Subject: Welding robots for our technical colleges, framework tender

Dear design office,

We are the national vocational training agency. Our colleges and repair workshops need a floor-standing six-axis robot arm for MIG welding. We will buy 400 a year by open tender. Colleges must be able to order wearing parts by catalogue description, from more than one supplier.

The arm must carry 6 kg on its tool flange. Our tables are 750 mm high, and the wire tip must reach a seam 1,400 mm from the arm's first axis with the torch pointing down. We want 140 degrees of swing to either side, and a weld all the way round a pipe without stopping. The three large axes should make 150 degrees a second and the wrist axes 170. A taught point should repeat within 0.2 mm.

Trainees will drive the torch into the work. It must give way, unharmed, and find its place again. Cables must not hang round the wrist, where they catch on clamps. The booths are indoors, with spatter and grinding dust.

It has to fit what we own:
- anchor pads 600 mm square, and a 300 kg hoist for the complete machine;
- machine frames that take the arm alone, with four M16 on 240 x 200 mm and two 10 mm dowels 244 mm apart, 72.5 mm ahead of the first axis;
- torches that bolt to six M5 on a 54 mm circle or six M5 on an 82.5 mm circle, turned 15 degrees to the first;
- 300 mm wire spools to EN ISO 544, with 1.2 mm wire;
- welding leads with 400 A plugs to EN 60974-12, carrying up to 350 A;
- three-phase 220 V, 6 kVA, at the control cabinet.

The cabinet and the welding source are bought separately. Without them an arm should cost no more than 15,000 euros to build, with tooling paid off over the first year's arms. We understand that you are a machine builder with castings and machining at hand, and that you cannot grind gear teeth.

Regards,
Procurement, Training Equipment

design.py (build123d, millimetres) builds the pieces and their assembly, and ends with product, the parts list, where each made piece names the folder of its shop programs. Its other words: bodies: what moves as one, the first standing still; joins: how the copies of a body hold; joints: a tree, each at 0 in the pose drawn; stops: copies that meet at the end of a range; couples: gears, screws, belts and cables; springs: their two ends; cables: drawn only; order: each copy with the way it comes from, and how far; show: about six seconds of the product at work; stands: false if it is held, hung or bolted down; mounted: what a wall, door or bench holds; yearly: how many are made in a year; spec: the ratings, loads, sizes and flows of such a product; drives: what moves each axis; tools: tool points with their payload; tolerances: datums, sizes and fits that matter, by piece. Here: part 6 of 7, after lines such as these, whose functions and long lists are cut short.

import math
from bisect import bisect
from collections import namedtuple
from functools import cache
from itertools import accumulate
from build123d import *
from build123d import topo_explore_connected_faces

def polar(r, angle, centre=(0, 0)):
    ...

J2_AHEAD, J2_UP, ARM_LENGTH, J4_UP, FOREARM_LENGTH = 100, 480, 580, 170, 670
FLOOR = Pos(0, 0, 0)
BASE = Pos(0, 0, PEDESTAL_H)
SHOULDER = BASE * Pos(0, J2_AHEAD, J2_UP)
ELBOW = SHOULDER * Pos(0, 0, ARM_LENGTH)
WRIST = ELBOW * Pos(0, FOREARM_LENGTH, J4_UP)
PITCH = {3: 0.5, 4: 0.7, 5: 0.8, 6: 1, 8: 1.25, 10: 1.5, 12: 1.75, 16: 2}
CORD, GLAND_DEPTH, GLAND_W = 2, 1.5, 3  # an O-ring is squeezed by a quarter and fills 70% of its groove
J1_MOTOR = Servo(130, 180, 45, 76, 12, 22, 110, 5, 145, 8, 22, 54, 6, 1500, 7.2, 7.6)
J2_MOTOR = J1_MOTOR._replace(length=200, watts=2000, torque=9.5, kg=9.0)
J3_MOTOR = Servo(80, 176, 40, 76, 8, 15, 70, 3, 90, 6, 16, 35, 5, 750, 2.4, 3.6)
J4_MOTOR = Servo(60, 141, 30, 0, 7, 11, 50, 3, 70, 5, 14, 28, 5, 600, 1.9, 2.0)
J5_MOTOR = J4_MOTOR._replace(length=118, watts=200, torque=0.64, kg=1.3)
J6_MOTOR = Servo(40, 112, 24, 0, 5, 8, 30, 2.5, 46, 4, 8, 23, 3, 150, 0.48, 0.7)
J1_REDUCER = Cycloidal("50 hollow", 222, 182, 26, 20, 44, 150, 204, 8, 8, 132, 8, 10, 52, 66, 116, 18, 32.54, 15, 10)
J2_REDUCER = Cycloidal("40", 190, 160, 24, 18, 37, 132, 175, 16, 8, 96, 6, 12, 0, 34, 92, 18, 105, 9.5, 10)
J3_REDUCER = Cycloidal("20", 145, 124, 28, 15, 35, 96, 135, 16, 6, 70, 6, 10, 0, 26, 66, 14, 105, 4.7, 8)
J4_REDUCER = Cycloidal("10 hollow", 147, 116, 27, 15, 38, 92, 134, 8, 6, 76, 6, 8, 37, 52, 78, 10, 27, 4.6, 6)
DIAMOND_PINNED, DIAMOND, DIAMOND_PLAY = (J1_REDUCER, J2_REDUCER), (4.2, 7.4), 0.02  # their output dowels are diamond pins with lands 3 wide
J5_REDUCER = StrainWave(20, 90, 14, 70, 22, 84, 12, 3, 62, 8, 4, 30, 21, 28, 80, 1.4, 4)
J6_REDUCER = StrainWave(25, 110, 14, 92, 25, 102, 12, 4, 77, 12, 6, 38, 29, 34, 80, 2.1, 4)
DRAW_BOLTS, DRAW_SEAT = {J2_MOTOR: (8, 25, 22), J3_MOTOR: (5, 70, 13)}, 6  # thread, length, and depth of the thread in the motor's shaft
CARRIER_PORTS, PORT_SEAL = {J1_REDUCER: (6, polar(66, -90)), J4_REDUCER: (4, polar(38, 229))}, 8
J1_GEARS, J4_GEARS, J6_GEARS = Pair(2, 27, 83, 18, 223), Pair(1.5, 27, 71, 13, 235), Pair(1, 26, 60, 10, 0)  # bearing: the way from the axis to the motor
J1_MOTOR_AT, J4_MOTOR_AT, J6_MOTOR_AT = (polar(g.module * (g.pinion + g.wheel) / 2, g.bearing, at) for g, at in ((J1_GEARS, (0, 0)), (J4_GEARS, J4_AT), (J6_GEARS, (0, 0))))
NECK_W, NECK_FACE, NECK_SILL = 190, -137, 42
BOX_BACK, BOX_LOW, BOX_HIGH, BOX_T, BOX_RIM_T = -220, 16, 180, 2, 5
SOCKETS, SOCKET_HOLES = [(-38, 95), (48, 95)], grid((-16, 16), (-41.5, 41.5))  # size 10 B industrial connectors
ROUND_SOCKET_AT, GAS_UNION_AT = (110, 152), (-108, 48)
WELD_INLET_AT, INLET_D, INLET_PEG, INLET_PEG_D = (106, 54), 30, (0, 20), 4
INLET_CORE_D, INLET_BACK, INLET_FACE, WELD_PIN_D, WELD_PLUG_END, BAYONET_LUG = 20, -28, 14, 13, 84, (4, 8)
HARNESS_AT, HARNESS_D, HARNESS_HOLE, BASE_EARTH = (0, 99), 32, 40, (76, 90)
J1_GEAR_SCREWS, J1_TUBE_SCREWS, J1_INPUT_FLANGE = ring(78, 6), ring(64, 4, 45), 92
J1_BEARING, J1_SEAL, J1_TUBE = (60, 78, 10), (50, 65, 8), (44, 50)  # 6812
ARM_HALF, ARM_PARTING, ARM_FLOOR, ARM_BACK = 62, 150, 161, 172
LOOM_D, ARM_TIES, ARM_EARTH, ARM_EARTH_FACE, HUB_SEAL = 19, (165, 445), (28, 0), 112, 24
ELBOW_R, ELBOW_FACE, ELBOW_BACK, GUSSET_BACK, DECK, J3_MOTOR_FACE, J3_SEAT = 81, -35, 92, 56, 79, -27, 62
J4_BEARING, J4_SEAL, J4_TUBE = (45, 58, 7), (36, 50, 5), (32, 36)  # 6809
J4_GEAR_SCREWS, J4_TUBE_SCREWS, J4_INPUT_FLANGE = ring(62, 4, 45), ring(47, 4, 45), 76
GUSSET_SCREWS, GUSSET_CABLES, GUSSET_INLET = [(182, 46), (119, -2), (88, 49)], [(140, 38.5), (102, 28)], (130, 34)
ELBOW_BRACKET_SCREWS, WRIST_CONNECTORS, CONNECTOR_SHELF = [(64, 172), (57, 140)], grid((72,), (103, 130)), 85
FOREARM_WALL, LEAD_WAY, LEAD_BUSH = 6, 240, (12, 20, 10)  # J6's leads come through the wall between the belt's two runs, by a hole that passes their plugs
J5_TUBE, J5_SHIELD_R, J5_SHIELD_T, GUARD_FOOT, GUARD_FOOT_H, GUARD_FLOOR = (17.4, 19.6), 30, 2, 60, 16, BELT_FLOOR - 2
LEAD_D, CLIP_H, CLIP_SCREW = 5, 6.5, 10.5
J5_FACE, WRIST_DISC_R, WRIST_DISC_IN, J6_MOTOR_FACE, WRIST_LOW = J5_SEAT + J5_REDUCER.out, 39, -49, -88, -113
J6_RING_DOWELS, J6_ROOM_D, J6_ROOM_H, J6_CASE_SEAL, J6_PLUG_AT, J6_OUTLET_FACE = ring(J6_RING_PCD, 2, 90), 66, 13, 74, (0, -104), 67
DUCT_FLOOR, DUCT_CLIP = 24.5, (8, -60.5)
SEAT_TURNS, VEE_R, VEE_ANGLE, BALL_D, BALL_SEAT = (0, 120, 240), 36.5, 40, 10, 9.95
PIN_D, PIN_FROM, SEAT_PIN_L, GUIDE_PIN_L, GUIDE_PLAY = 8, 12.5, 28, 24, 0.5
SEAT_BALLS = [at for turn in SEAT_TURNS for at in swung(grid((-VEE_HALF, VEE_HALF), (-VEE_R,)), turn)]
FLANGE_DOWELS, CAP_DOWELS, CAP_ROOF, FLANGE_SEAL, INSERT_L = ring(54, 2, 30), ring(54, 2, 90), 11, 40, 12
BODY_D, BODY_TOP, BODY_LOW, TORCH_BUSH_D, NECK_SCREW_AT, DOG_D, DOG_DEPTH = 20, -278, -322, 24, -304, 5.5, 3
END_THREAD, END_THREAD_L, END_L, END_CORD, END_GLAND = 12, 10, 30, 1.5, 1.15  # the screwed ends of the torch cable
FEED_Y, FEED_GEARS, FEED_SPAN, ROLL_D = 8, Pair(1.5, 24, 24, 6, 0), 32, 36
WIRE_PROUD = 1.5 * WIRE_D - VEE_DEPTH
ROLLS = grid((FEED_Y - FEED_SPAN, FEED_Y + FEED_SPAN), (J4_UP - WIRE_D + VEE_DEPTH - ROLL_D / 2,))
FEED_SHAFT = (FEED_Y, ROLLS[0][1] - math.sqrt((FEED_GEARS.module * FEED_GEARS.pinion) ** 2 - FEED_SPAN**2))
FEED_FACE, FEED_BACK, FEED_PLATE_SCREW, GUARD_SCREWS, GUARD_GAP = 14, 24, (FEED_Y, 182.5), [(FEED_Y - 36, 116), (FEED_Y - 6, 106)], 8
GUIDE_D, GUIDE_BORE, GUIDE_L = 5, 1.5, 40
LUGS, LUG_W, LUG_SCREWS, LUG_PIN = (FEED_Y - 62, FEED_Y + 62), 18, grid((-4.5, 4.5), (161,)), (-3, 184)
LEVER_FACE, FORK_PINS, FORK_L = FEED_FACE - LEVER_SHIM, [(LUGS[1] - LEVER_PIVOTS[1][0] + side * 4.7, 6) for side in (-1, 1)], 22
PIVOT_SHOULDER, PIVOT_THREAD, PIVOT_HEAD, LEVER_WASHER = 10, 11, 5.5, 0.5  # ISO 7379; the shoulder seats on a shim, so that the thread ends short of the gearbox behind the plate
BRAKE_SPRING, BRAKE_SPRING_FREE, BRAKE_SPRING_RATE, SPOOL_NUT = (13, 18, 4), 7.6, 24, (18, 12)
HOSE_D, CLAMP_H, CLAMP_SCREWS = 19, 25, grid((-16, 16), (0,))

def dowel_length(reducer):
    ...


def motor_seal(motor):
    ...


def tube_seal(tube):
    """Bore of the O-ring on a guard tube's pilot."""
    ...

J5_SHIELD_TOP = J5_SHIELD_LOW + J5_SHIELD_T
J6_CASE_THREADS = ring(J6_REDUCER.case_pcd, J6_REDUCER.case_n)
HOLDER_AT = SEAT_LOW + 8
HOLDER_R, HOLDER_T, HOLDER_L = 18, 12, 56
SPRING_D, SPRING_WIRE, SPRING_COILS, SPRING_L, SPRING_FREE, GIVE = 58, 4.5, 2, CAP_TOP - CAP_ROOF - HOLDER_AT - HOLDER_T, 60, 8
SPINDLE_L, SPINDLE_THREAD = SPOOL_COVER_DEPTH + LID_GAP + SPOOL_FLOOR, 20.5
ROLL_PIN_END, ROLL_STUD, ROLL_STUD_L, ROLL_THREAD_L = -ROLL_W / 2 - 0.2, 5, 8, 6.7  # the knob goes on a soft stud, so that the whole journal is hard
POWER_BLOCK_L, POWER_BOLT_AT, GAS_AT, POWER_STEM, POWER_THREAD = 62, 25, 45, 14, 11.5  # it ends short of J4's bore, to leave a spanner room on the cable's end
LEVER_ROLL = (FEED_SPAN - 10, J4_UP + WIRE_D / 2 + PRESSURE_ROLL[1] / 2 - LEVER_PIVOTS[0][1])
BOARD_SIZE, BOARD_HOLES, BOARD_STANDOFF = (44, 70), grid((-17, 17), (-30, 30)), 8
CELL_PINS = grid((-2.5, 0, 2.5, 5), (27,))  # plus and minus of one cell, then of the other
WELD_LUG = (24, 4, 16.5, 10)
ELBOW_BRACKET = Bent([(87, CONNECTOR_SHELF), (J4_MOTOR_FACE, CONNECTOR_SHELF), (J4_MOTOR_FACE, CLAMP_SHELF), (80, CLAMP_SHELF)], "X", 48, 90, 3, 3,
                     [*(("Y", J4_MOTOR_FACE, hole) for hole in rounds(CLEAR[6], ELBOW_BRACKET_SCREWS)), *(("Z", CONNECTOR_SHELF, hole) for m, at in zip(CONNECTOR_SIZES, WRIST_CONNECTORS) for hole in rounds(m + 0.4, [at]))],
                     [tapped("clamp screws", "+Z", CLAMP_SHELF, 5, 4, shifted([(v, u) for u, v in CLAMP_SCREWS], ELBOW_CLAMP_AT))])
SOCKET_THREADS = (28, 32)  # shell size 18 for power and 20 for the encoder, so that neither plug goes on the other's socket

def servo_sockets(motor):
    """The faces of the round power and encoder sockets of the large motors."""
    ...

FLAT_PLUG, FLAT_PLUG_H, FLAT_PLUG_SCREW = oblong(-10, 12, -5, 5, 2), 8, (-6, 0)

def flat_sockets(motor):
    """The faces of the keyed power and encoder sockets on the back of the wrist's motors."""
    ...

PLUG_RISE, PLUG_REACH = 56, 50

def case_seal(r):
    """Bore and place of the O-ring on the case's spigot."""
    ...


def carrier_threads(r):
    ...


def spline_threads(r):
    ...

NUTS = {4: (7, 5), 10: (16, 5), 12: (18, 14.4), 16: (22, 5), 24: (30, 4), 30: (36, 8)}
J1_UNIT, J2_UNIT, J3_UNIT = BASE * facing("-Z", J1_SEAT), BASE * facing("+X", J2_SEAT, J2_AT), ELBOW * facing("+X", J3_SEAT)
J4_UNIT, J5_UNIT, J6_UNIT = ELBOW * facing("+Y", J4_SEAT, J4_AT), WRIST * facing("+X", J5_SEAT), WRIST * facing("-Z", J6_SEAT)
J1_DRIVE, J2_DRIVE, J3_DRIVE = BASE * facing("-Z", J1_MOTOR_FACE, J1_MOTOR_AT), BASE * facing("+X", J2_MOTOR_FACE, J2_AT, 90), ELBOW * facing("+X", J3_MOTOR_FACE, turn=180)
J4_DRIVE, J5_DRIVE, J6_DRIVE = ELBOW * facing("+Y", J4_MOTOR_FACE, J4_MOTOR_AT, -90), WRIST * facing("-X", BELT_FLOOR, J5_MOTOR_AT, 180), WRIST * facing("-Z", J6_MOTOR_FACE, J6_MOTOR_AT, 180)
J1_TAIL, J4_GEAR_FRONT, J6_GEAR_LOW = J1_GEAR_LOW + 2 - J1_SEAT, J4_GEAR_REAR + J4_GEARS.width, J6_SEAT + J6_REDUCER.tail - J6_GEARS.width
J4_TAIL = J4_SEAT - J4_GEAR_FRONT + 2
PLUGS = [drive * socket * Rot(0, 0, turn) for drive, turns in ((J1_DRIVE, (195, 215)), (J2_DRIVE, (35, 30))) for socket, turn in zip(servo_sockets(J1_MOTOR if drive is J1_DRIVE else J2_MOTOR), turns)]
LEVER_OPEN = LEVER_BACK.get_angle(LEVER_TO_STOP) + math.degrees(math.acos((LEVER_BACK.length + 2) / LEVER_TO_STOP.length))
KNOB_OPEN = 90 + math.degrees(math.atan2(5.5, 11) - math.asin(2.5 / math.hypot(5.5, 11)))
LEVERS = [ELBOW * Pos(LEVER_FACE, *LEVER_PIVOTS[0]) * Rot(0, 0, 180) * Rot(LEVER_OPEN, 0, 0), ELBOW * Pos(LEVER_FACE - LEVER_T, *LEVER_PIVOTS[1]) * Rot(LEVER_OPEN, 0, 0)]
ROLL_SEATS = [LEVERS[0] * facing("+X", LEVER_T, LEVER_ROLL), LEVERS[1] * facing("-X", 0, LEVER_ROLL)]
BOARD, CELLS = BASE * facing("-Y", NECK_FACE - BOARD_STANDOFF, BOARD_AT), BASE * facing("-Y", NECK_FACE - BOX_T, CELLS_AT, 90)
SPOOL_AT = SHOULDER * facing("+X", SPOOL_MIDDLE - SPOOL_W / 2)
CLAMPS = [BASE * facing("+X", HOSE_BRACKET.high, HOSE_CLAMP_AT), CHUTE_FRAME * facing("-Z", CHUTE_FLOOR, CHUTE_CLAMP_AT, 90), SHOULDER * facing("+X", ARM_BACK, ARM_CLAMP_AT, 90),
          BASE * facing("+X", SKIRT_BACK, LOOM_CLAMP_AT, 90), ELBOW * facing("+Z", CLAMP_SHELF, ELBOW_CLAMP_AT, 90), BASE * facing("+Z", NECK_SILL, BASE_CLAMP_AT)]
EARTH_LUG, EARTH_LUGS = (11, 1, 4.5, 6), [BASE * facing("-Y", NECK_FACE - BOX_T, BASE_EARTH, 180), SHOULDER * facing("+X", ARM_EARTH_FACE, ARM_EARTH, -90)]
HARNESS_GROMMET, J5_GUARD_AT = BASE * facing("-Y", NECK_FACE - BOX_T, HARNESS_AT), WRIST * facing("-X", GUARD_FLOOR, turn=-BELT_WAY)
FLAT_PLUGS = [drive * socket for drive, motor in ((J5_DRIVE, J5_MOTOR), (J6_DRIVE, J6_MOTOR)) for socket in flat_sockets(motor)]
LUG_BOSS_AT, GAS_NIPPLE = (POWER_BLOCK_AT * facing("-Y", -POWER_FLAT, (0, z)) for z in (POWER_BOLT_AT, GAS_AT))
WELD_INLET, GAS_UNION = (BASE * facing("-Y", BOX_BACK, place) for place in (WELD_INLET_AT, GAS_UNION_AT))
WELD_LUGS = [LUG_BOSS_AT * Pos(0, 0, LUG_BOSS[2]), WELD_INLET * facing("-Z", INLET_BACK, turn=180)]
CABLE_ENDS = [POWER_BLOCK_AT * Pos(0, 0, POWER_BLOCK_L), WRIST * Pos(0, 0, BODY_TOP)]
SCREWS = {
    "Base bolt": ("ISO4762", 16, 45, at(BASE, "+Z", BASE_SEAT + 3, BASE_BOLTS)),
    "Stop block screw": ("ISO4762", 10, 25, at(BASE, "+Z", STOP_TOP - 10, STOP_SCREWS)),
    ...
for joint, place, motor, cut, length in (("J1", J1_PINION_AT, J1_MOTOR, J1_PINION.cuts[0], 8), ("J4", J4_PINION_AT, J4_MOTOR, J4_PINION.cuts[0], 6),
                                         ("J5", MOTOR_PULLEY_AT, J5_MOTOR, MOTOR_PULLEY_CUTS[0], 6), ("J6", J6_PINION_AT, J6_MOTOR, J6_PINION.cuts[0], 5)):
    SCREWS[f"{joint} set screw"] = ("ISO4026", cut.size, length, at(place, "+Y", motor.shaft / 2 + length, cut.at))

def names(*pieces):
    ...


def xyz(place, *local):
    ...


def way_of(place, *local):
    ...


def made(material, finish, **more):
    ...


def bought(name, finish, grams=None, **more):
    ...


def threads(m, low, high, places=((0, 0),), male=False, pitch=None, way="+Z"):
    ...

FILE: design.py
def motor_parts(joint, motor):
    seal = "" if motor is J5_MOTOR else "shaft oil seal, "  # every shaft but J5's runs into a grease room
    name = f"{joint} AC servo motor, {motor.frame} frame, 220 V {motor.watts} W, {motor.torque} N m, with {seal}24 V brake and absolute encoder"
    sockets = [{"male": True, "d": d, "pitch": 1.5, "from": xyz(place), "to": xyz(place, 0, 0, 12)} for place, d in zip(servo_sockets(motor), SOCKET_THREADS)] if motor.frame > 100 else []
    if motor in (J5_MOTOR, J6_MOTOR):
        sockets = [{"male": False, "d": 3, "pitch": PITCH[3], "from": xyz(place, *FLAT_PLUG_SCREW, 0), "to": xyz(place, *FLAT_PLUG_SCREW, -5)} for place in flat_sockets(motor)]
    holes = {"motor": sockets, "rotor": motor in DRAW_BOLTS and threads(DRAW_BOLTS[motor][0], motor.shaft_l - DRAW_BOLTS[motor][2], motor.shaft_l)}
    shares = (("motor", BLACK, 0.33), ("stator", "copper", 0.36), ("rotor", "steel", 0.25), ("brake", "zinc steel", 0.05), ("encoder", "green plastic", 0.01))
    return {f"{joint} {part}": bought(name, finish, 1000 * motor.kg * share, **({"threads": holes[part]} if holes.get(part) else {})) for part, finish, share in shares}


def cycloidal_parts(joint, r, input_threads=None):
    name = f"{joint} cycloidal reducer, size {r.size}, {r.ratio}:1"
    holes = {"carrier": [t for m, z, depth, places in carrier_threads(r) for t in threads(m, z - depth, z, places)], "input gear": input_threads}
    shares = (("case", 0.29), ("carrier", 0.33), ("input gear", 0.04), ("cycloidal disc", 0.115), ("crankshaft", 0.014), ("main bearing", 0.032), ("oil seal", 0.004))
    return {f"{joint} {part}": bought(name, "black rubber" if part == "oil seal" else "steel", 1000 * r.kg * share, **({"threads": holes[part]} if holes.get(part) else {})) for part, share in shares}


def strain_wave_parts(joint, r):
    name = f"{joint} hollow strain wave reducer, size {r.size}, {r.ratio}:1"
    holes = {"circular spline": threads(r.out_m, r.out - 12, r.out, spline_threads(r)), "flexspline": threads(r.case_m, 0, -r.flange, J6_CASE_THREADS) if r is J6_REDUCER else None}
    shares = (("flexspline", 0.26), ("crossed roller bearing", 0.07), ("circular spline", 0.5), ("wave generator", 0.17))
    return {f"{joint} {part}": bought(name, "steel", 1000 * r.kg * share, **({"threads": holes[part]} if holes.get(part) else {})) for part, share in shares}


BLACK, ORANGE, CAST, GOLD = "#1d1d20 paint", "#f4581c paint", "#d4d6d9 paint", "#c98f1c paint"
STEEL, SHEET, ALUMINIUM, GEAR_STEEL = "mild steel S235", "steel DC01", "aluminium 6061-T6", "case-hardening steel 16MnCr5"
MADE = {
    "Pedestal foot": made(STEEL, BLACK), "Pedestal column": made(STEEL, BLACK), "Pedestal top": made(STEEL, BLACK),
    "Base": made("cast iron", BLACK), "Turret": made("cast iron", ORANGE),
    **{piece: made("aluminium A356", CAST) for piece in ("Lower arm", "Elbow housing", "Forearm", "Forearm cover", "Wrist body")},
    **{piece: made(SHEET, BLACK) for piece in ("Box tray", "Box hood", "Connector plate")},
    **{piece: made(STEEL, BLACK) for piece in ("Box rim", "Hose bracket", "Chute bracket", "Spool bracket")},
    **{piece: made("aluminium 5052-H32", CAST) for piece in ("Channel cover", "Gusset cover")},
    "Nameplate": made("aluminium 5052-H32", "aluminium"), "Zero plate": made("aluminium 5052-H32", "aluminium"),
    "Pointer": made("stainless steel 304", "stainless steel"), "Cable bracket": made(SHEET, "zinc steel"), "J5 motor plate": made(STEEL, "zinc steel"),
    "Stop block": made("steel C45", "blackened steel"), "Tool flange": made("steel C45", "blackened steel"),
    **{piece: made("alloy steel 42CrMo4", "steel") for piece in ("J1 pinion", "J1 centre gear", "J4 pinion", "J4 centre gear", "J6 pinion", "J6 centre gear")},
    **{piece: made(GEAR_STEEL, "steel") for piece in ("Feed pinion", "Roll gear", "Feed roll")},
    "Roll pin": made(GEAR_STEEL, "steel", threads=threads(ROLL_STUD, ROLL_PIN_END - ROLL_STUD_L, ROLL_PIN_END - ROLL_STUD_L + ROLL_THREAD_L, male=True)),
    "Guide post": made("brass C360", "brass"), "Feeder pad": made("acetal (POM)", "black plastic"), "Gear guard": made("aluminium 5052-H32", "aluminium"),
    "J1 guard tube": made("steel C45", "steel"), "J4 guard tube": made("steel C45", "steel"), "J6 guard tube": made(ALUMINIUM, "aluminium"),
    "J4 ring": made(ALUMINIUM, GOLD), "J6 ring": made(ALUMINIUM, GOLD),
    **{piece: made(ALUMINIUM, "aluminium") for piece in ("Motor pulley", "Wrist pulley", "Feeder plate", "Feeder lug")},
    "Pressure lever": made(STEEL, "zinc steel"), "Power block": made("brass C360", "brass", threads=threads(10, -POWER_STEM, POWER_THREAD - POWER_STEM, male=True)),
    "Spool cover": made("ABS", "#2b2b2e plastic"), "Spool lid": made("ABS", "#2b2b2e plastic"), "Spool spindle": made("steel C45", "zinc steel", threads=threads(12, SPINDLE_L - SPINDLE_THREAD, SPINDLE_L, male=True)),
    "Spool hub": made("acetal (POM)", "black plastic"), "Spool brake disc": made("acetal (POM)", "black plastic"),
    "J6 motor cover": made("ABS", "#4a4d55 plastic"), "Insulator": made("phenolic laminate", "#e6e0d2 plastic"),
    **{piece: made(ALUMINIUM, BLACK) for piece in ("Collision cap", "Collision seat", "Torch holder")},
    "Collision spring": made("spring steel", "steel"), "Torch neck": made("copper", "copper"), "Battery board": made("FR4", "green plastic"),
    "Torch body": made("brass C360", "brass"), "Torch bush": made("phenolic laminate", "black plastic"), "Lug boss": made("brass C360", "brass"),
    "Elbow bracket": made(STEEL, "zinc steel"), "J5 guard tube": made("PA12", "black plastic"), "Wrist cover": made("aluminium 5052-H32", CAST),
}
SOCKET = "industrial connector size 10 B, bulkhead housing with pin insert and hood with gland, coding A, 42 poles and earth, 250 V 10 A"
ENCODER_SOCKET = "industrial connector size 10 B, bulkhead housing with socket insert and hood with screened gland, coding B, 42 poles and earth, 250 V 10 A"
WELD_SOCKET = "insulated welding panel socket to EN 60974-12, size 50-70, 400 A, M10 terminal"
FEED_DRIVE = "wire feed gear motor 24 V 80 W, 220 rpm, with encoder"
BOUGHT = {
    **{piece: bought(f"{standard} M{m}x{length}", "blackened steel" if m > 12 and standard == "ISO4762" or "case" in piece or "carrier" in piece or piece in ("Cover screw", "Gusset screw") else "zinc steel") for piece, (standard, m, length, places) in SCREWS.items()},
    **{k: v for n, motor in enumerate((J1_MOTOR, J2_MOTOR, J3_MOTOR, J4_MOTOR, J5_MOTOR, J6_MOTOR), 1) for k, v in motor_parts(f"J{n}", motor).items()},
    **cycloidal_parts("J1", J1_REDUCER, threads(6, 9 - J1_TAIL, -J1_TAIL, J1_GEAR_SCREWS)), **cycloidal_parts("J2", J2_REDUCER), **cycloidal_parts("J3", J3_REDUCER),
    **cycloidal_parts("J4", J4_REDUCER, threads(5, 9 - J4_TAIL, -J4_TAIL, J4_GEAR_SCREWS)), **strain_wave_parts("J5", J5_REDUCER), **strain_wave_parts("J6", J6_REDUCER),
    **{f"{joint} bearing {side} ring": bought(f"ball bearing {size}", "steel", grams) for joint, size, grams in (("J1", "6812, 60 x 78 x 10", 52), ("J4", "6809, 45 x 58 x 7", 20)) for side in ("inner", "outer")},
    "J1 tube seal": bought("lip seal 50 x 65 x 8 NBR", "black rubber", 15, material="rubber NBR"), "J4 tube seal": bought("lip seal 36 x 50 x 5 NBR", "black rubber", 8, material="rubber NBR"),
    "J6 tube seal": bought("lip seal 28 x 35 x 4 NBR", "black rubber", 3, material="rubber NBR"), "Hub O-ring": bought(f"ORING {HUB_SEAL}x{CORD}", "black rubber", material="rubber NBR"),
    **{f"J{n} motor O-ring": bought(f"ORING {motor_seal(motor)}x{CORD}", "black rubber", material="rubber NBR") for n, motor in ((1, J1_MOTOR), (2, J2_MOTOR), (3, J3_MOTOR), (4, J4_MOTOR), (6, J6_MOTOR))},
    **{f"J{n} case O-ring": bought(f"ORING {case_seal(r)[0]}x{CORD}", "black rubber", material="rubber NBR") for n, r in enumerate((J1_REDUCER, J2_REDUCER, J3_REDUCER, J4_REDUCER), 1)},
    **{piece: bought(name, "black rubber", grams, material="rubber CR") for piece, name, grams in (("Harness grommet", "slit grommet 32 x 40 x 2", 5), ("Gusset grommet", "slit grommet 14 x 18 x 2", 1),
                                                                                                   ("Inlet bush", "slit cable bush 20 x 25 x 10", 4), ("Lead bush", "slit cable bush 12 x 20 x 10", 3))},
    "Harness tie": bought("cable tie 4.8", "black plastic", 1, material="PA6"), "Cable tie": bought("cable tie 3.6", "black plastic", 1, material="PA6"),
    "Lead clip": bought("screw-down clip for two 5 mm leads", "black plastic", 1, material="PA6"), "Earth lug": bought("tubular cable lug 2.5 mm2, M6", "tin", 1),
    **{piece: bought(f"ORING {bore}x{cord}", "black rubber", material="rubber NBR") for piece, bore, cord in (("J1 tube O-ring", tube_seal(J1_TUBE), CORD), ("J4 tube O-ring", tube_seal(J4_TUBE), CORD),
       ("J6 case O-ring", J6_CASE_SEAL, CORD), ("Flange O-ring", FLANGE_SEAL, CORD), ("J1 port O-ring", PORT_SEAL, CORD), ("J4 port O-ring", PORT_SEAL, CORD))},
    "J6 room O-ring": bought("O-ring 84 x 2 NBR", "black rubber", 1, material="rubber NBR"), "Cable end O-ring": bought(f"ORING {END_THREAD}x{END_CORD}", "black rubber", material="rubber FKM"),
    **{f"{joint} wave washer": bought(f"wave spring washer for a {d} mm bearing, strip 0.4, 2.5 high free", "steel", 2, material="spring steel") for joint, d in (("J1", J1_BEARING[1]), ("J4", J4_BEARING[1]))},
    **{f"J{n} dowel": bought(f"hardened diamond locating pin {r.dowel} x {dowel_length(r)}" if r in DIAMOND_PINNED else f"ISO2338 {r.dowel}x{dowel_length(r)}", "steel")
       for n, r in enumerate((J1_REDUCER, J2_REDUCER, J3_REDUCER, J4_REDUCER, J5_REDUCER, J6_REDUCER), 1)},
    **{piece: bought(f"ISO2338 {size}", "steel") for piece, size in (("Stop dowel", "10x30"), ("J6 ring dowel", "4x12"), ("Flange dowel", "5x16"), ("Cap dowel", "5x16"), ("Seat dowel", "4x12"), ("Guard dowel", "4x12"))},
    **{piece: bought(f"hardened dowel pin ISO 8734 A, {PIN_D} x {length}, 60 HRC", "steel", material="bearing steel 100Cr6") for piece, length in (("Seat pin", SEAT_PIN_L), ("Guide pin", GUIDE_PIN_L))},
    **{piece: bought(f"ISO7089 M{m}", "blackened steel") for piece, m in (("J2 carrier washer", 12), ("J3 carrier washer", 10), ("Insulator washer", 5))},
    "Thread insert": bought("solid steel thread insert, M5 in M8, 12 long", "zinc steel", 3, threads=threads(8, INSERT_L, 0, male=True) + threads(5, INSERT_L, 0)),
    "Neck screw": bought("set screw M8 with insulating ceramic dog 5.5 x 5", "stainless steel", 3, threads=threads(8, TORCH_BUSH_D / 2 - HOLDER_R, 0, male=True)),
    "Neck sleeve": bought("silicone-coated glass-fibre sleeving 16 x 1, 260 C, 4 kV", "black rubber", 16, material="silicone"),
    "Cable end": bought("insulated swivel nipple M12, crimped on the torch cable, 350 A", "black plastic", 50, material="brass C360", threads=threads(END_THREAD, -END_THREAD_L, 0, male=True)),
    "Wrist motor plug": bought("flat servo power plug, wide key, 6 poles, 250 V 5 A", "black plastic", 4),
    "Wrist encoder plug": bought("flat servo encoder plug, long key, screened, 7 poles, 30 V 1 A", "#55575c plastic", 4),
    "Wrist connector": bought("round connector M16, keyed, 12 poles, 250 V 5 A, socket and plug", "chrome", 35, threads=threads(16, -12, 0, male=True, pitch=1.5)),
    "Wrist connector nut": bought("panel nut M16 x 1.5", "brass", 9, threads=threads(16, 0, 5, pitch=1.5)),
    "Wrist encoder connector": bought("round connector M12, A-coded, screened, 12 poles, 30 V 1.5 A, socket and plug", "chrome", 22, threads=threads(12, -12, 0, male=True, pitch=1)),
    "Encoder connector nut": bought("panel nut M12 x 1", "brass", 4, threads=threads(12, 0, 4, pitch=1)),
    "Nameplate rivet": bought("round head grooved pin ISO 8746, 2.5 x 4", "zinc steel", material=STEEL),
    "Belt": bought("timing belt HTD 800-5M-9", "black rubber", 30, material="rubber CR"),
    "Base dowel": bought("ISO2338 10x30", "steel"), "Lever stop": bought("ISO2338 4x20", "steel"), "Knob pin": bought(f"ISO2338 4x{LUG_W}", "steel"), "Fork pin": bought(f"ISO2338 4x{FORK_L}", "steel"),
    "Roll key": bought("ISO2338 3x12", "steel"), "Seat ball": bought(f"BALL {BALL_D}", "steel"), "Guide tube": bought(f"wire guide tube {GUIDE_D} x {GUIDE_BORE} x {GUIDE_L}", "steel", 6),
    **{piece: bought(f"shim ring DIN 988, {size}", "steel") for piece, size in (("Stop shim", "16 x 22 x 2"), ("Pivot shim", "6 x 12 x 1.5"), ("Lever shim", "8 x 14 x 1.5"), ("Roll spacer", "8 x 14 x 0.2"))},
    "Guard spacer": bought("spacer sleeve 6.4 x 10 x 8", "zinc steel", 3), "Insulating bush": bought("insulating bush for M5, 7 x 8.5, collar 13", "black plastic", 1, material="PA6-GF30"),
    "J6 outlet washer": bought("sealing ring DIN 7603 A, 6 x 10 x 1", "copper", material="copper"),
    "Roll shim": bought("hardened thrust washer AS1024, 10 x 24 x 1", "steel", 3), "Roll bearing": bought("drawn cup needle roller bearing HK1014-2RS, 10 x 14 x 14", "steel", 5),
    "Washer": bought("ISO7089 M16", "blackened steel"), "Lug washer": bought("ISO7089 M10", "zinc steel"), "Nut M4": bought("ISO10511 M4", "zinc steel"),
    "Fitting nut": bought("ISO4035 M10", "zinc steel"), "Spool nut": bought("thin nylon-insert lock nut DIN 985, M12", "zinc steel", 17, threads=threads(12, 0, SPOOL_NUT[1])), "Standoff": bought(f"STANDOFF M3x{BOARD_STANDOFF}", "zinc steel"),
    "Spool wave washer": bought(f"crest-to-crest wave spring washer {BRAKE_SPRING[0]} x {BRAKE_SPRING[1]}, {BRAKE_SPRING_RATE} N/mm, {BRAKE_SPRING_FREE} mm free", "steel", 2, material="spring steel"),
    "Lever wave washer": bought("DIN137 M8", "steel"),
    "Socket": bought(SOCKET, "#b4b8bd paint", 220), "Socket hood": bought(SOCKET, "#b4b8bd paint", 240),
    "Encoder socket": bought(ENCODER_SOCKET, "#b4b8bd paint", 220), "Encoder hood": bought(ENCODER_SOCKET, "#b4b8bd paint", 250),
    "Feeder connector": bought("round connector M24, 7 pins, 60 V 10 A, socket and plug", "chrome", 110, threads=threads(24, -12, 0, male=True, pitch=1.5)),
    "Connector nut": bought("panel nut M24 x 1.5", "chrome", 9, threads=threads(24, 0, 4, pitch=1.5)),
    "Welding inlet": bought(WELD_SOCKET, "brass", 80, material="brass C360", threads=threads(10, INLET_BACK + 18, INLET_BACK)),
    "Inlet insulator": bought(WELD_SOCKET, "black plastic", 35, material="bakelite", threads=threads(INLET_D, -18, 0, male=True, pitch=1.5)),
    "Welding plug": bought("welding cable plug to EN 60974-12, size 50-70, 400 A, brass pin in a rubber sleeve", "black plastic", 160, material="brass C360"),
    "Inlet nut": bought("insulating panel nut M30 x 1.5", "black plastic", 5, material="PA6-GF30 V0", threads=threads(INLET_D, 0, NUTS[INLET_D][1], pitch=1.5)),
    "Gas union": bought("bulkhead gas union M16 x 1.5, hose tail outside, push-in for 6 mm tube inside", "brass", 80, threads=threads(16, -12, 0, male=True, pitch=1.5)),
    "Gas union nut": bought("panel nut M16 x 1.5", "brass", 9, threads=threads(16, 0, 5, pitch=1.5)),
    "Cell holder": bought("clip holder for two ER14505 cells, with a pair of leads for each", "black plastic", 15, material="PP"), "Backup cell": bought("lithium thionyl chloride cell ER14505 3.6 V 2.4 Ah, not rechargeable", "#1f62b8 plastic", 18),
    "Motor plug": bought("elbow plug MS3108 size 18, 500 V 23 A", "#4b5232 paint", 110, threads=threads(SOCKET_THREADS[0], 0, 12, pitch=1.5)),
    "Encoder plug": bought("elbow plug MS3108 size 20, 17 poles, screened, 200 V 13 A", "#4b5232 paint", 110, threads=threads(SOCKET_THREADS[1], 0, 12, pitch=1.5)),
    "Hose clamp": bought("two-piece block clamp for 19 mm hose, 44 x 25 x 16", "aluminium", 35),
    "Conduit fitting": bought("wire conduit quick fitting M10", "brass", 30, threads=threads(10, -12, 0, male=True)),
    "Gas nipple": bought("gas nipple M5", "brass", 8, threads=threads(5, -5, 0, male=True)), "Cable lug": bought("tubular cable lug 70 mm2, M10", "copper", 42),
    "Lid knob": bought("knurled knob 40, M6 x 12", "black plastic", 22, threads=threads(6, -12, 0, male=True)), "Roll knob": bought("knurled knob 24, M5 blind thread", "black plastic", 9, threads=threads(ROLL_STUD, 9, 2)),
    "Wire spool": bought("spool S300 with 1.2 mm welding wire, part used", "copper", 5000),
    "Feed motor": bought(FEED_DRIVE, "#c9ccd0 paint", 2300, threads=threads(6, FEED_BACK + 14, FEED_BACK, [FEED_PLATE_SCREW, *GUARD_SCREWS], way="+X")),
    "Feed shaft": bought(FEED_DRIVE, "steel", 35, threads=threads(5, 13, 0.2)), "Feed pinion washer": bought("wide washer 5.3 x 15 x 1.2", "zinc steel", 1), "Cover washer": bought("wide washer 6.4 x 18 x 1.6", "zinc steel", 3),
    "Lever pivot": bought("shoulder screw ISO 7379, 8 x 10, M6", "zinc steel", 10, threads=threads(6, -PIVOT_THREAD, 0, male=True)),
    **{piece: bought("ball bearing 628, 8 x 24 x 8", "steel", 8) for piece in ("Pressure roll", "Pressure roll inner ring")},
    "Pressure knob": bought("eye bolt M5 with sprung thumb nut", "black plastic", 30),
    "Boot": bought("rubber bellows 72 x 36", "black rubber", 25, material="rubber CR"),
    "Tip holder": bought("tip holder and gas diffuser M12, M6", "brass", 30, threads=threads(12, -12, 0, male=True) + threads(6, 23, 32) + threads(14, 0, 14, male=True, pitch=1)),
    "Contact tip": bought("contact tip M6 for 1.2 mm wire", "copper", 9, threads=threads(6, -8, 0, male=True)), "Gas nozzle": bought("insulated gas nozzle 20 x 69, M14 x 1", "chrome", 55, threads=threads(14, 12, 0, pitch=1)),
}
COUNTS = {"Base dowel": 2, "Nut M4": 10, "Seat ball": len(SEAT_BALLS), "Seat pin": len(SEAT_TURNS), "Hose clamp": len(CLAMPS), **{piece: 6 for piece in ("J2 carrier washer", "J3 carrier washer", "Insulator washer")},
          **{piece: 4 for piece in ("Washer", "Standoff", "Cover washer", "Insulating bush", "Fork pin", "Thread insert", "Nameplate rivet")},
          **{piece: 2 for piece in ("Motor plug", "Encoder plug", "Wrist motor plug", "Wrist encoder plug", "Guard dowel", "Roll bearing", "Backup cell", "Earth lug", "Cable tie", "Hub O-ring", "Gusset grommet", "Conduit fitting", "Feeder lug", "Guide tube", "Guard spacer",
                                    "Roll pin", "Roll shim", "Feed roll", "Roll gear", "Roll key", "Roll knob", "Pressure lever", "Lever pivot", "Pivot shim", "Lever shim", "Lever wave washer",
                                    "Roll spacer", "Pressure roll", "Pressure roll inner ring", "Pressure knob", "Knob pin", "Stop dowel", "J6 ring dowel", "Flange dowel", "Cap dowel",
                                    "Neck screw", "Cable end", "Cable end O-ring", "Lead clip", "Cable lug", "Lug washer")},
          **{f"J{n} {part}": count for n in range(1, 5) for part, count in (("cycloidal disc", 2), ("crankshaft", 3), ("main bearing", 2))}}
X, Y, Z = Vector(1, 0, 0), Vector(0, 1, 0), Vector(0, 0, 1)


def of(joint, *parts):
    return names(*(f"{joint} {part}" for part in parts))


def motor_body(joint):
    return of(joint, "motor", "stator", "brake", "encoder", "motor screw", *(["motor O-ring"] if joint != "J5" else []))


def case_side(joint):
    return of(joint, "case", "main bearing", "oil seal", "case screw", "case O-ring")


def carrier_side(joint):
    return of(joint, "carrier", "cycloidal disc", "crankshaft", "carrier screw", "dowel")


PAIR = (1, 2)
WRIST_PLUGS = {joint: [[f"Wrist motor plug-{n}", f"Wrist encoder plug-{n}"], names("Plug screw")[2 * n - 2 : 2 * n]] for joint, n in zip(("J5", "J6"), PAIR)}
FORKS = {n: names("Fork pin")[2 * n - 2 : 2 * n] for n in PAIR}
BODIES = {
    "base": names("Base"),
    "turret": [*names("Turret", "Turret stop screw", "Cheek screw", "Motor plug", "Encoder plug", "Cable bracket", "Cable bracket screw", "Hose bracket", "Hose bracket screw", "Turret clamp screw", "Loom clamp screw", "J2 grease plug"), "Hose clamp-1", "Hose clamp-4",
               *case_side("J1"), *of("J1", "bearing outer ring", "wave washer", "tube seal", "grease plug"), *motor_body("J1"), *case_side("J2"), *motor_body("J2")],
    "J1 input": of("J1", "input gear", "centre gear", "gear screw", "bearing inner ring"), "J1 rotor": of("J1", "rotor", "pinion", "set screw"), "J2 rotor": of("J2", "rotor", "input gear", "draw bolt"),
    "lower arm": [*names("Lower arm", "J2 carrier washer", "J3 carrier washer", "Hub grease plug", "Hub O-ring", "Channel cover", "Channel cover screw", "Cable tie", "Arm clamp screw", "Spool bracket", "Spool bracket screw", "Spool spindle", "Spindle screw",
                         "Spool cover", "Spool cover screw", "Cover washer", "Spool lid", "Lid knob", "Chute bracket", "Chute screw", "Chute clamp screw", "Fitting nut", "Spool brake disc", "Spool wave washer", "Spool nut"),
                  "Hose clamp-2", "Hose clamp-3", "Conduit fitting-1", "Earth lug-2", "Earth screw-2", *carrier_side("J2"), *carrier_side("J3")],
    "spool": names("Spool hub", "Driving pin", "Wire spool"),
    "elbow": [*names("Elbow housing", "Gusset cover", "Gusset screw", "Gusset grommet", "Inlet bush", "J3 grease plug", "Zero plate", "Zero plate screw", "Feeder pad", "Feed motor", "Insulating bush", "Feed motor screw",
                     "Feeder plate", "Feeder plate screw", "Feeder lug", "Lug screw", "Locking screw", "Guide post", "Guide tube", "Guide screw", "Gear guard", "Guard spacer", "Guard screw", "Roll pin", "Roll shim", "Roll knob",
                     "Lever pivot", "Pivot shim", "Lever shim", "Lever wave washer", "Lever stop", "Knob pin", "Power block", "Gas nipple", "Lug boss",
                     "Elbow bracket", "Elbow bracket screw", "Elbow clamp screw", "Wrist connector", "Wrist connector nut", "Wrist encoder connector", "Encoder connector nut"),
              "Cable lug-1", "Lug washer-1", "Lug bolt-1", "Conduit fitting-2", "Hose clamp-5", "Cable end-1", "Cable end O-ring-1",
              *case_side("J3"), *motor_body("J3"), *case_side("J4"), *motor_body("J4"), *of("J4", "ring", "bearing outer ring", "wave washer", "tube seal", "grease plug")],
    "J3 rotor": of("J3", "rotor", "input gear", "draw bolt"), "J4 input": of("J4", "input gear", "centre gear", "gear screw", "bearing inner ring"), "J4 rotor": of("J4", "rotor", "pinion", "set screw"),
    "feed shaft": names("Feed shaft", "Feed pinion", "Feed pinion washer", "Feed pinion screw"),
    **{f"feed roll {n}": [f"Feed roll-{n}", f"Roll gear-{n}", f"Roll key-{n}", f"Roll bearing-{n}"] for n in PAIR},
    **{f"lever {n}": [f"{piece}-{n}" for piece in ("Pressure lever", "Roll spacer", "Pressure roll inner ring", "Pressure roll screw")] + FORKS[n] for n in PAIR},
    **{f"pressure roll {n}": [f"Pressure roll-{n}"] for n in PAIR}, **{f"pressure knob {n}": [f"Pressure knob-{n}"] for n in PAIR},
    "forearm": [*names("Forearm", "Forearm cover", "Cover screw", "Belt", "Lead bush", "Guard dowel", "J4 inlet plug", "J4 port O-ring"), "Lead clip-1", *carrier_side("J4"), *of("J4", "guard tube", "tube screw", "tube O-ring"), *motor_body("J5"), *sum(WRIST_PLUGS["J5"], []),
                *of("J5", "motor plate", "plate screw", "flexspline", "crossed roller bearing", "case screw", "guard tube", "tube screw")],
    "J5 input": names("J5 wave generator", "Wrist pulley", "Pulley set screw"), "J5 rotor": names("J5 rotor", "Motor pulley", "J5 set screw"),
    "wrist": [*names("Wrist body", "J5 circular spline", "J5 output screw", "J5 dowel", "Wrist cover", "Wrist cover screw", "Lead clip screw"), "Lead clip-2", *motor_body("J6"), *sum(WRIST_PLUGS["J6"], []),
              *of("J6", "motor cover", "cover screw", "ring", "ring screw", "ring dowel", "room O-ring", "case O-ring", "flexspline", "crossed roller bearing", "case screw", "guard tube", "grease plug", "outlet plug", "outlet washer")],
    "J6 input": of("J6", "wave generator", "centre gear"), "J6 rotor": of("J6", "rotor", "pinion", "set screw"),
    "flange": names("J6 circular spline", "Tool flange", "J6 tube seal", "Flange screw", "Insulator", "Insulator screw", "Collision cap", "Cap screw", "Collision seat", "Seat screw", "Seat ball", "Seat dowel", "Collision spring", "Boot",
                    "J6 dowel", "Flange O-ring", "Flange dowel", "Cap dowel", "Thread insert", "Insulator washer"),
    "torch": [*names("Torch holder", "Seat pin", "Guide pin", "Torch bush", "Torch body", "Neck screw", "Torch neck", "Neck sleeve", "Tip holder", "Contact tip", "Gas nozzle"), "Cable end-2", "Cable end O-ring-2"],
}


def joined(how, pieces, to):
    return [[piece, other, how] for piece, other in zip(names(*pieces), names(*to) * len(names(*pieces)))]


JOINS = [
    *joined("weld", ["Pedestal foot", "Pedestal top"], ["Pedestal column"]), *joined("weld", ["Box tray", "Box rim"], ["Box hood"]), *joined("weld", ["Box rim"], ["Box tray"]),
    *joined("glue", ["J6 guard tube"], ["Wrist body"]), *joined("glue", ["Roll key"], ["Roll gear"]), ["Guide tube-2", "Power block-1", "glue"],
    *joined("snap", ["Backup cell"], ["Cell holder"]), *joined("linked", ["Cable tie"], ["Channel cover"]),
    *joined("glue", ["Torch bush"], ["Torch holder"]),
    *joined("solder", ["Torch neck"], ["Torch body"]), *joined("solder", ["Lug boss"], ["Power block"]),  # silver solder, by flame
    *(join for piece, seat in (("Base dowel", "Pedestal top"), ("Standoff", "Box tray"), ("J1 tube seal", "Turret"), ("J1 bearing inner ring", "J1 centre gear"),
                               ("J4 tube seal", "Elbow housing"), ("J4 bearing inner ring", "J4 centre gear"), ("Inlet bush", "Elbow housing"), ("Lead bush", "Forearm"),
                               ("Roll pin", "Feeder plate"), ("Guide post", "Feeder plate"), ("Lever stop", "Feeder plate"), ("Knob pin", "Feeder lug"),
                               ("J6 centre gear", "J6 wave generator"), ("J6 tube seal", "Tool flange"), ("Seat ball", "Collision seat"), ("Seat dowel", "Collision seat"),
                               ("Seat pin", "Torch holder"), ("Guide pin", "Torch holder"), ("Guard dowel", "Forearm"), ("Roll bearing", "Roll gear"), ("Boot", "Collision seat"),
                               ("Nameplate rivet", "Box hood"), ("Stop dowel", "Base"), ("J6 ring dowel", "Wrist body"), ("Flange dowel", "Tool flange"), ("Cap dowel", "Collision cap"),
                               *((f"J{n} dowel", f"J{n} carrier") for n in range(1, 5)), ("J5 dowel", "Wrist body"), ("J6 dowel", "Tool flange"))
      for join in joined("press", [piece], [seat])),
    *([pin, f"Pressure lever-{n}", "press"] for n in PAIR for pin in FORKS[n]),
]


def hinge(name, on, place, axis, moves=None, **more):
    return {"name": name, "type": "hinge", "on": on, "moves": moves or name, "at": xyz(place), "axis": list(axis), **more}


LEVER_SHUT = LEVER_OPEN + math.degrees(WIRE_PROUD / LEVER_ROLL[0])

JOINTS = [
    hinge("J1", "base", BASE, Z, "turret", range=[-160, 160]), hinge("J2", "turret", SHOULDER, -X, "lower arm", range=[-72, 110]), hinge("J3", "lower arm", ELBOW, -X, "elbow", range=[-120, 70]),
    hinge("J4", "elbow", J4_UNIT, Y, "forearm", range=[-150, 150]), hinge("J5", "forearm", WRIST, X, "wrist", range=[-15, 200]), hinge("J6", "wrist", J6_UNIT, -Z, "flange", range=[-320, 320]),
    hinge("J1 input", "turret", J1_UNIT, Z), hinge("J1 rotor", "turret", J1_DRIVE, Z), hinge("J2 rotor", "turret", J2_DRIVE, -X), hinge("J3 rotor", "elbow", J3_DRIVE, -X),
    hinge("J4 input", "elbow", J4_UNIT, Y), hinge("J4 rotor", "elbow", J4_DRIVE, Y), hinge("J5 input", "forearm", J5_UNIT, X), hinge("J5 rotor", "forearm", J5_DRIVE, X),
    hinge("J6 input", "wrist", J6_UNIT, -Z), hinge("J6 rotor", "wrist", J6_DRIVE, -Z),
    hinge("spool", "lower arm", SPOOL_AT, X, holds_by=["Spool brake disc-1", "Wire spool-1"]), hinge("feed", "elbow", ELBOW * Pos(FEED_BACK, *FEED_SHAFT), X, "feed shaft"),
    *(hinge(f"feed roll {n}", "elbow", ELBOW * Pos(0, *roll), X) for n, roll in zip(PAIR, ROLLS)),
    *(hinge(f"lever {n}", "elbow", lever, axis, range=[0, LEVER_SHUT], holds_by=[f"Lever wave washer-{n}", f"Pressure lever-{n}"]) for n, lever, axis in zip(PAIR, LEVERS, (X, -X))),
    *(hinge(f"pressure roll {n}", f"lever {n}", seat, X) for n, seat in zip(PAIR, ROLL_SEATS)),
    # Swung up, a knob is screwed down onto its lever's fork and stays there; the nut's own turn is left out
    *(hinge(f"pressure knob {n}", "elbow", ELBOW * Pos(LUG_PIN[0], y, LUG_PIN[1]), Y, range=[0, KNOB_OPEN], after={f"lever {n}": LEVER_SHUT}, holds_by="hand") for n, y in zip(PAIR, LUGS)),
    # A knock from the side tips the holder out of its vees, guided by its crowned rim and its guide pin; only the push along its axis is a joint here
    {"name": "collision", "type": "slide", "on": "flange", "moves": "torch", "at": xyz(WRIST, 0, 0, HOLDER_AT), "axis": list(Z), "range": [0, GIVE]},
]
STOPS = [
    *(stop for n in PAIR for stop in ({"joint": f"lever {n}", "at": 0, "between": [f"Pressure lever-{n}", "Lever stop-1"]}, {"joint": f"lever {n}", "at": LEVER_SHUT, "between": [f"Pressure roll-{n}", f"Feed roll-{n}"]},
                                      {"joint": f"pressure knob {n}", "at": 0, "between": [f"Pressure knob-{n}", f"Feeder lug-{n}"]})),
    {"joint": "collision", "at": 0, "between": ["Seat pin-1", "Seat ball-1"]}, {"joint": "collision", "at": GIVE, "between": ["Torch holder-1", "Collision cap-1"]},
]


def geared(follows, drive, ratio, follower, driver, **more):
    return {"follows": follows, "drive": drive, "ratio": ratio, "between": [follower, driver], **more}


COUPLES = [
    geared("J1 input", "J1", -J1_REDUCER.ratio, "J1 input gear-1", "J1 carrier-1", unit=True), geared("J1 rotor", "J1 input", -J1_GEARS.wheel / J1_GEARS.pinion, "J1 pinion-1", "J1 centre gear-1"),
    geared("J2 rotor", "J2", J2_REDUCER.ratio, "J2 input gear-1", "J2 carrier-1", unit=True), geared("J3 rotor", "J3", -J3_REDUCER.ratio, "J3 input gear-1", "J3 carrier-1", unit=True),
    geared("J4 input", "J4", J4_REDUCER.ratio, "J4 input gear-1", "J4 carrier-1", unit=True), geared("J4 rotor", "J4 input", -J4_GEARS.wheel / J4_GEARS.pinion, "J4 pinion-1", "J4 centre gear-1"),
    geared("J5 input", "J5", J5_REDUCER.ratio, "J5 wave generator-1", "J5 circular spline-1", unit=True), {"follows": "J5 rotor", "drive": "J5 input", "between": ["Motor pulley-1", "Wrist pulley-1"], "belt": "Belt-1"},
    geared("J6 input", "J6", J6_REDUCER.ratio, "J6 wave generator-1", "J6 circular spline-1", unit=True), geared("J6 rotor", "J6 input", -J6_GEARS.wheel / J6_GEARS.pinion, "J6 pinion-1", "J6 centre gear-1"),
    *(geared(f"feed roll {n}", "feed", -FEED_GEARS.pinion / FEED_GEARS.wheel, f"Roll gear-{n}", "Feed pinion-1") for n in PAIR),
]
# In starting and stopping the cycloidal reducers bear 2.5 times the rated torque, the strain wave reducers 2.2 times.
RATINGS = {"J1": (511, 176.7), "J2": (416, 173.6), "J3": (188, 170), "J4": (105, 295.9), "J5": (44, 197.3), "J6": (68, 194.6)}
DRIVES = [*({"joint": joint, "by": of(joint, "stator", "rotor"), "rated": torque, "peak": round((2.2 if joint in ("J5", "J6") else 2.5) * torque), "speed": speed, "brake": True} for joint, (torque, speed) in RATINGS.items()),
          {"joint": "feed", "by": names("Feed motor", "Feed shaft"), "rated": 3, "peak": 6, "speed": 1320}]


def on(body, frame, *stations):
    """Places of a cable on a body: (x, y, z), or (x, y, z, the way it runs there)."""
    return [(body, Vector(xyz(frame, *s[:3])), Vector(way_of(frame, *s[3])) if s[3:] else None) for s in stations]


def directed(stations):
    runs = [(b[1] - a[1]).normalized() for a, b in zip(stations, stations[1:])]
    return [(body, place, (a + b if way is None else way).normalized()) for (body, place, way), a, b in zip(stations, runs[:1] + runs, runs + runs[-1:])]


def abreast(stations, u, v):
    """One lead of a loom, so far beside its middle."""
    side, last, out = X, Y, []
    for body, place, way in directed(stations):
        side, last = side - (last + way) * (side.dot(way) / (1 + last.dot(way))), way
        out.append((body, place + side * u + way.cross(side) * v, way))
    return out


def cable(d, finish, *runs):
    return {"d": d, "finish": finish, "through": [[body, [round(c, 2) for c in place], [round(c, 4) for c in way]] for body, place, way in directed([s for run in runs for s in run])]}


# Supply, from the cabinet, which is left out:
#   220 V three-phase, 6 kVA, through the cabinet's breaker to six servo drivers, each with its own current limit; their outputs (J1 and J2 10 A, 23 A at peak, on two poles a phase;
#   J3 and J4 4 A, 12 A; J5 and J6 1.5 A, 4.5 A) and earth come in at Socket-1. Each motor's lead earths the casting that carries it; the base and the lower arm have earth leads of their own.
#   24 V 4 A for the six brakes, each on its driver's brake output, comes in at Socket-1 too and runs in the motor's power lead. The cabinet's stop button cuts the drivers and lets the brakes close.
#   5 V 1 A and the data pairs of the six encoders come in at Encoder socket-1; with the cabinet off, two 3.6 V cells hold their counts, each through a diode of its own and then the fuse of the battery board.
#   24 V 5 A from the welding source drives the feed motor through the Feeder connector. Welding current, 350 A, comes in at the insulated Welding inlet, gas at the brass Gas union.
#   Both go by the hose (70 mm2 of copper round a gas tube, an M10 lug at each end) to the Power block, and from there with the wire through the torch cable (70 mm2) to the Torch body and neck.
#   The Inlet insulator, the feeder's pad, the spool's hub and brake disc, the Torch bush and the Insulator keep that current out of the arm.
#   The controller senses the knock at the wrist: what tips the holder puts 12 to 25 N m on J4 or J5, whose rated torques are 105 and 44.
# Each motor has a power lead from Socket-1 (three phases, earth, brake pair) and an encoder lead from Encoder socket-1 (three screened pairs of 0.14 mm2 for 5 V, data and backup, 5 mm thick).
# Power leads: J1 and J2 4 x 1.5 + 2 x 0.34 mm2, 9 mm; J3 and J4 6 x 0.5 mm2, 6 mm; J5 and J6 6 x 0.25 mm2, 5 mm; the feed motor's 2 x 0.75 + 4 x 0.14 mm2, 6 mm; all with thin ETFE cores.
# The leads of J5 and J6 part at the elbow, power at Wrist connector-1 and encoders at the smaller Wrist encoder connector-1; their plugs pass the tubes of J4 and J5.
LEAD, GREY, EARTH = "black rubber", "#55575c rubber", "#7fa82c plastic"
POWER_SOCKET, SIGNAL_SOCKET = ((x, BOX_BACK + 10, z) for x, z in SOCKETS)


def clamped(body, clamp, way):
    return on(body, clamp, *((0, way.Y * end, CLAMP_H / 2, way) for end in (-8, 8)))


def in_grommet(u, v):
    return on("base", BASE, *((HARNESS_AT[0] + u, NECK_FACE + y, HARNESS_AT[1] + v, Y) for y in (-8, 2)))


def in_lug(body, place, size):
    return on(body, place, (1.7 * size[0], 0, size[2] / 2, -X))


# The loom twists in the tube of J1, hangs from its clamp in a loop that lets J2 swing, and twists again on the axis of J3.
LOOM_X = ARM_BACK - LOOM_D / 2
TO_ARM = [*in_grommet(6.4, 0), *on("base", BASE, (20, -48, 96, Y), (9, 8, 146, Z)), *on("turret", BASE, (9, 8, 299, Z), (34, 27, 331)), *clamped("turret", CLAMPS[3], -Y),
          *on("turret", BASE, (100, 125, 326), (128, 135, 268), (150, 105, 205), (166, 62, 235), (166, 80, 310)), *on("lower arm", SHOULDER, (LOOM_X, 0, -100, Z))]
LOOM = [*TO_ARM, *on("lower arm", SHOULDER, (160, 0, 0, Z), *((LOOM_X, 0, z, Z) for z in (75, *ARM_TIES, 515)), (168, 8, 565)), *on("elbow", ELBOW, (188, 62, 18, Y), (140, 128, 33, -X))]
# Each lead of the loom: its diameter and its place beside the middle.
IN_LOOM = {"J3 power": (6, 0, 0), **{lead: (d, *polar((LOOM_D - d) / 2, angle)) for lead, d, angle in (
    ("feed", 6, 24), ("J6 power", 5, 72), ("J5 power", 5, 114), ("J5 encoder", 5, 156), ("J6 encoder", 5, 198), ("J4 encoder", 5, 240), ("J4 power", 6, 288), ("J3 encoder", 5, 336))}}


def through_loom(lead, *branch):
    d, u, v = IN_LOOM[lead]
    x, y, z = POWER_SOCKET if "power" in lead else SIGNAL_SOCKET if "encoder" in lead else (ROUND_SOCKET_AT[0], BOX_BACK + 12, ROUND_SOCKET_AT[1])
    return cable(d, LEAD, on("base", BASE, (x + u, y, z - v, Y)), abreast(LOOM, u, v), *branch)


def through_gusset(lead, hole, u, v, *stations):
    y, z = GUSSET_CABLES[hole]
    in_bush = abreast([*LOOM, *on("elbow", ELBOW, *((x, *GUSSET_INLET, -X) for x in (GUSSET_BACK + 2, GUSSET_BACK - 10)))], *IN_LOOM[lead][1:])[-2:]
    return through_loom(lead, in_bush, on("elbow", ELBOW, (ELBOW_FACE - 2, y + u, z + v, -X), *stations))


def in_connector(lead, z):
    x, y = WRIST_CONNECTORS["encoder" in lead]
    return on("elbow", ELBOW, (x + (LEAD_D / 2 if "J5" in lead else -LEAD_D / 2), y, CONNECTOR_SHELF + ELBOW_BRACKET.t + z, Z))


def to_wrist(lead, angle, plug, *runs):
    """From its connector through the tube of J4, at that angle beside the torch cable."""
    x, z = polar(J4_TUBE[0] / 2 - 3, angle)
    return cable(LEAD_D, LEAD, in_connector(lead, 40), on("elbow", ELBOW, *TO_J4[lead], (x, 150, J4_UP + z, Y)), on("forearm", WRIST, (x, -408, z, Y)), *runs,
                 on("forearm" if "J5" in lead else "wrist", FLAT_PLUGS[plug], (12, 0, FLAT_PLUG_H / 2, -X)))


def through_j5(side):
    """Clipped on both sides of J5, a lead twists inside the standing guard tube."""
    v, r = side * LEAD_D / 2, LEAD_D / 2
    top, y, x = J5_SHIELD_TOP + r, DUCT_FLOOR + r, J6_MOTOR_AT[0] - 6 * side
    return [*on("forearm", WRIST, (-24, -299, -27 + v), (-49, -285, -39 + v)),
            *on("forearm", J5_GUARD_AT, (LEAD_WAY + 17, v, -27, -X), (LEAD_WAY, v, -10, Z), (LEAD_WAY, v, 1, Z), *((u, v, GUARD_FOOT_H + r, -X) for u in (LEAD_WAY - 18, GUARD_FOOT - 4)),
                (J5_SHIELD_R - 2, v, top + 0.5, -X), (11, v, top + 0.5, -X), (-4.5, v, top - 16, -Z)),
            *on("wrist", WRIST, (WRIST_DISC_IN + 1, 0.6 * v, 0.8 * v, X), (-29 + v, 14, -17, (0, 0.6, -0.8)), (-29 + v, y, -42, -Z), (-10, y, DUCT_CLIP[1] + v, X), (20, y, DUCT_CLIP[1] + v, X),
                (x, y, DUCT_CLIP[1] + v + x - 20, Z), (x, y, 15, Z))]


TO_J4 = {"J5 power": [(48, 110, 160)], "J6 power": [(43, 111, 154)], "J5 encoder": [(45, 123, 167)], "J6 encoder": [(44, 124, 156)]}


def to_plug(d, start, in_tray, in_tube, plug, *stations):
    (u, v), z = in_tube, HARNESS_AT[1] + in_tray[1]
    return cable(d, GREY, on("base", BASE, (*start, Y)), in_grommet(*in_tray), on("base", BASE, (u - 18, v - 46, z - 6, Y), (u, v, z + 40, Z)), on("turret", BASE, (u, v, 298, Z), *stations),
                 on("turret", PLUGS[plug], (PLUG_REACH, 0, PLUG_RISE, -X)))


def to_floor(d, place, length, *stations):
    return cable(d, LEAD, on("base", place, (0, 0, length, Z)), on("base", FLOOR, *stations))


CABLES = [
    to_plug(9, (-46, -210, 112), (-8.5, 4.7), (-16, 5), 0, (-44, 4, 335), (-120, 20, 338), (-192, 14, 356)),
    to_plug(5, (40, -210, 114), (-2.5, 12.5), (-7, 4), 1, (-42, 17, 345), (-120, 23, 352), (-178, 8, 392)),
    to_plug(9, (-48, -210, 78), (-8.5, -4.7), (-10.5, 13), 2, (-32, 16, 330), (-98, 0, 320), (-132, 19, 329)),
    to_plug(5, (40, -210, 82), (-2.5, -12.5), (-3, 18), 3, (-40, 28, 337), (-120, 9, 345), (-200, 12, 345)),
    through_gusset("J3 power", 1, -2, 2, (-72, 88, 16), (-95, 52, 0, -Y)),
    through_gusset("J3 encoder", 1, 2, -2, (-130, 92, 14), (-178, 52, 0, -Y)),
    through_gusset("J4 power", 0, -2, 2, (-80, 125, 57), (-53, 97, 74, X)),
    through_gusset("J4 encoder", 0, 2, -2, (-84, 118, 44), (-90, 55, 62), (-53, 27, 74, X)),
    *(through_loom(lead, in_connector(lead, -12)) for lead in TO_J4),
    to_wrist("J5 power", -8, 0, on("forearm", WRIST, (34, -345, -12))),
    to_wrist("J5 encoder", 16, 1, on("forearm", WRIST, (36, -355, -8))),
    to_wrist("J6 power", -60, 2, through_j5(-1)),
    to_wrist("J6 encoder", -34, 3, through_j5(1)),
    through_loom("feed", on("elbow", ELBOW, (110, 100, 50), (104, 88, 105), (65, 56, 152, -Y))),
    cable(3, EARTH, on("base", BASE, (SOCKETS[0][0], BOX_BACK + 10, 124, Y), (-5, -182, 124), (35, -150, 102)), in_lug("base", EARTH_LUGS[0], EARTH_LUG)),
    cable(3, EARTH, on("base", BASE, (SOCKETS[0][0], BOX_BACK + 10, 84, Y)), abreast(TO_ARM, *polar(8, -2)), on("lower arm", SHOULDER, (150, 12, -62), (122, 26, -40)), in_lug("lower arm", EARTH_LUGS[1], EARTH_LUG)),
    *(cable(2, finish, on("base", CELLS, (4 * k, -18, 8, -Y)), on("base", BASE, (-70, -160, 126 + 4 * k), (60, -165, 126 + 4 * k)), on("base", BOARD, (*pin, 5, -Z)))
      for k, (pin, finish) in enumerate(zip(CELL_PINS, ("red plastic", "black plastic") * 2))),
    cable(3, GREY, on("base", BOARD, (0, -24, 5, Z)), on("base", BASE, (85, -180, 70), (SOCKETS[1][0], BOX_BACK + 10, 76, -Y))),
    cable(HOSE_D, "#3c3e42 rubber", on("base", WELD_LUGS[1], (1.7 * WELD_LUG[0], 0, WELD_LUG[2] / 2, X)), on("base", BASE, (38, -184, 54, -X), (-4.5, -166.5, 54)),
          clamped("base", CLAMPS[5], Y), on("base", BASE, (-3, -11.5, 140, Z)),
          on("turret", BASE, (-3, -11.5, 270, Z), (32, -2, 340), (124, 18, 322), (152, -40, 290), (113, -99, 314)), clamped("turret", CLAMPS[0], Y), on("turret", BASE, (65, -125, 493), (29, -199, 466), (72, -224, 365)),
          on("lower arm", SHOULDER, (164, -323, -100), (216, -286, 27)), clamped("lower arm", CLAMPS[1], -Y), on("lower arm", SHOULDER, (195, -135, 250)),
          clamped("lower arm", CLAMPS[2], -Y), on("lower arm", SHOULDER, (202, 180, 318), (246, 228, 394)), on("elbow", ELBOW, (200, 172, -10), (165, 110, 135)), clamped("elbow", CLAMPS[4], Y), in_lug("elbow", WELD_LUGS[0], WELD_LUG)),
    cable(6, "#1f62b8 plastic", on("base", GAS_UNION, (0, 0, -12, -Z)), on("base", BASE, (-75, -180, 46, X), (10, -186, 48), (60, -182, 53, X))),
    cable(6, "#1f62b8 plastic", on("elbow", ELBOW, (52, 108, 207, (-1, 0.4, 0.6)), (20, 122, 221, -X)), on("elbow", GAS_NIPPLE, (0, 0, 20, -Z))),
    cable(18, LEAD, on("elbow", CABLE_ENDS[0], (0, 0, END_L, Z)), on("forearm", WRIST, (0, -400, 0, Y), (0, -280, 8), (0, -135, 65, (0, 1, 0.2))), on("wrist", WRIST, (0, 0, -25, -Z), (0, 0, -150, -Z)),
          on("torch", CABLE_ENDS[1], (0, 0, END_L, -Z))),
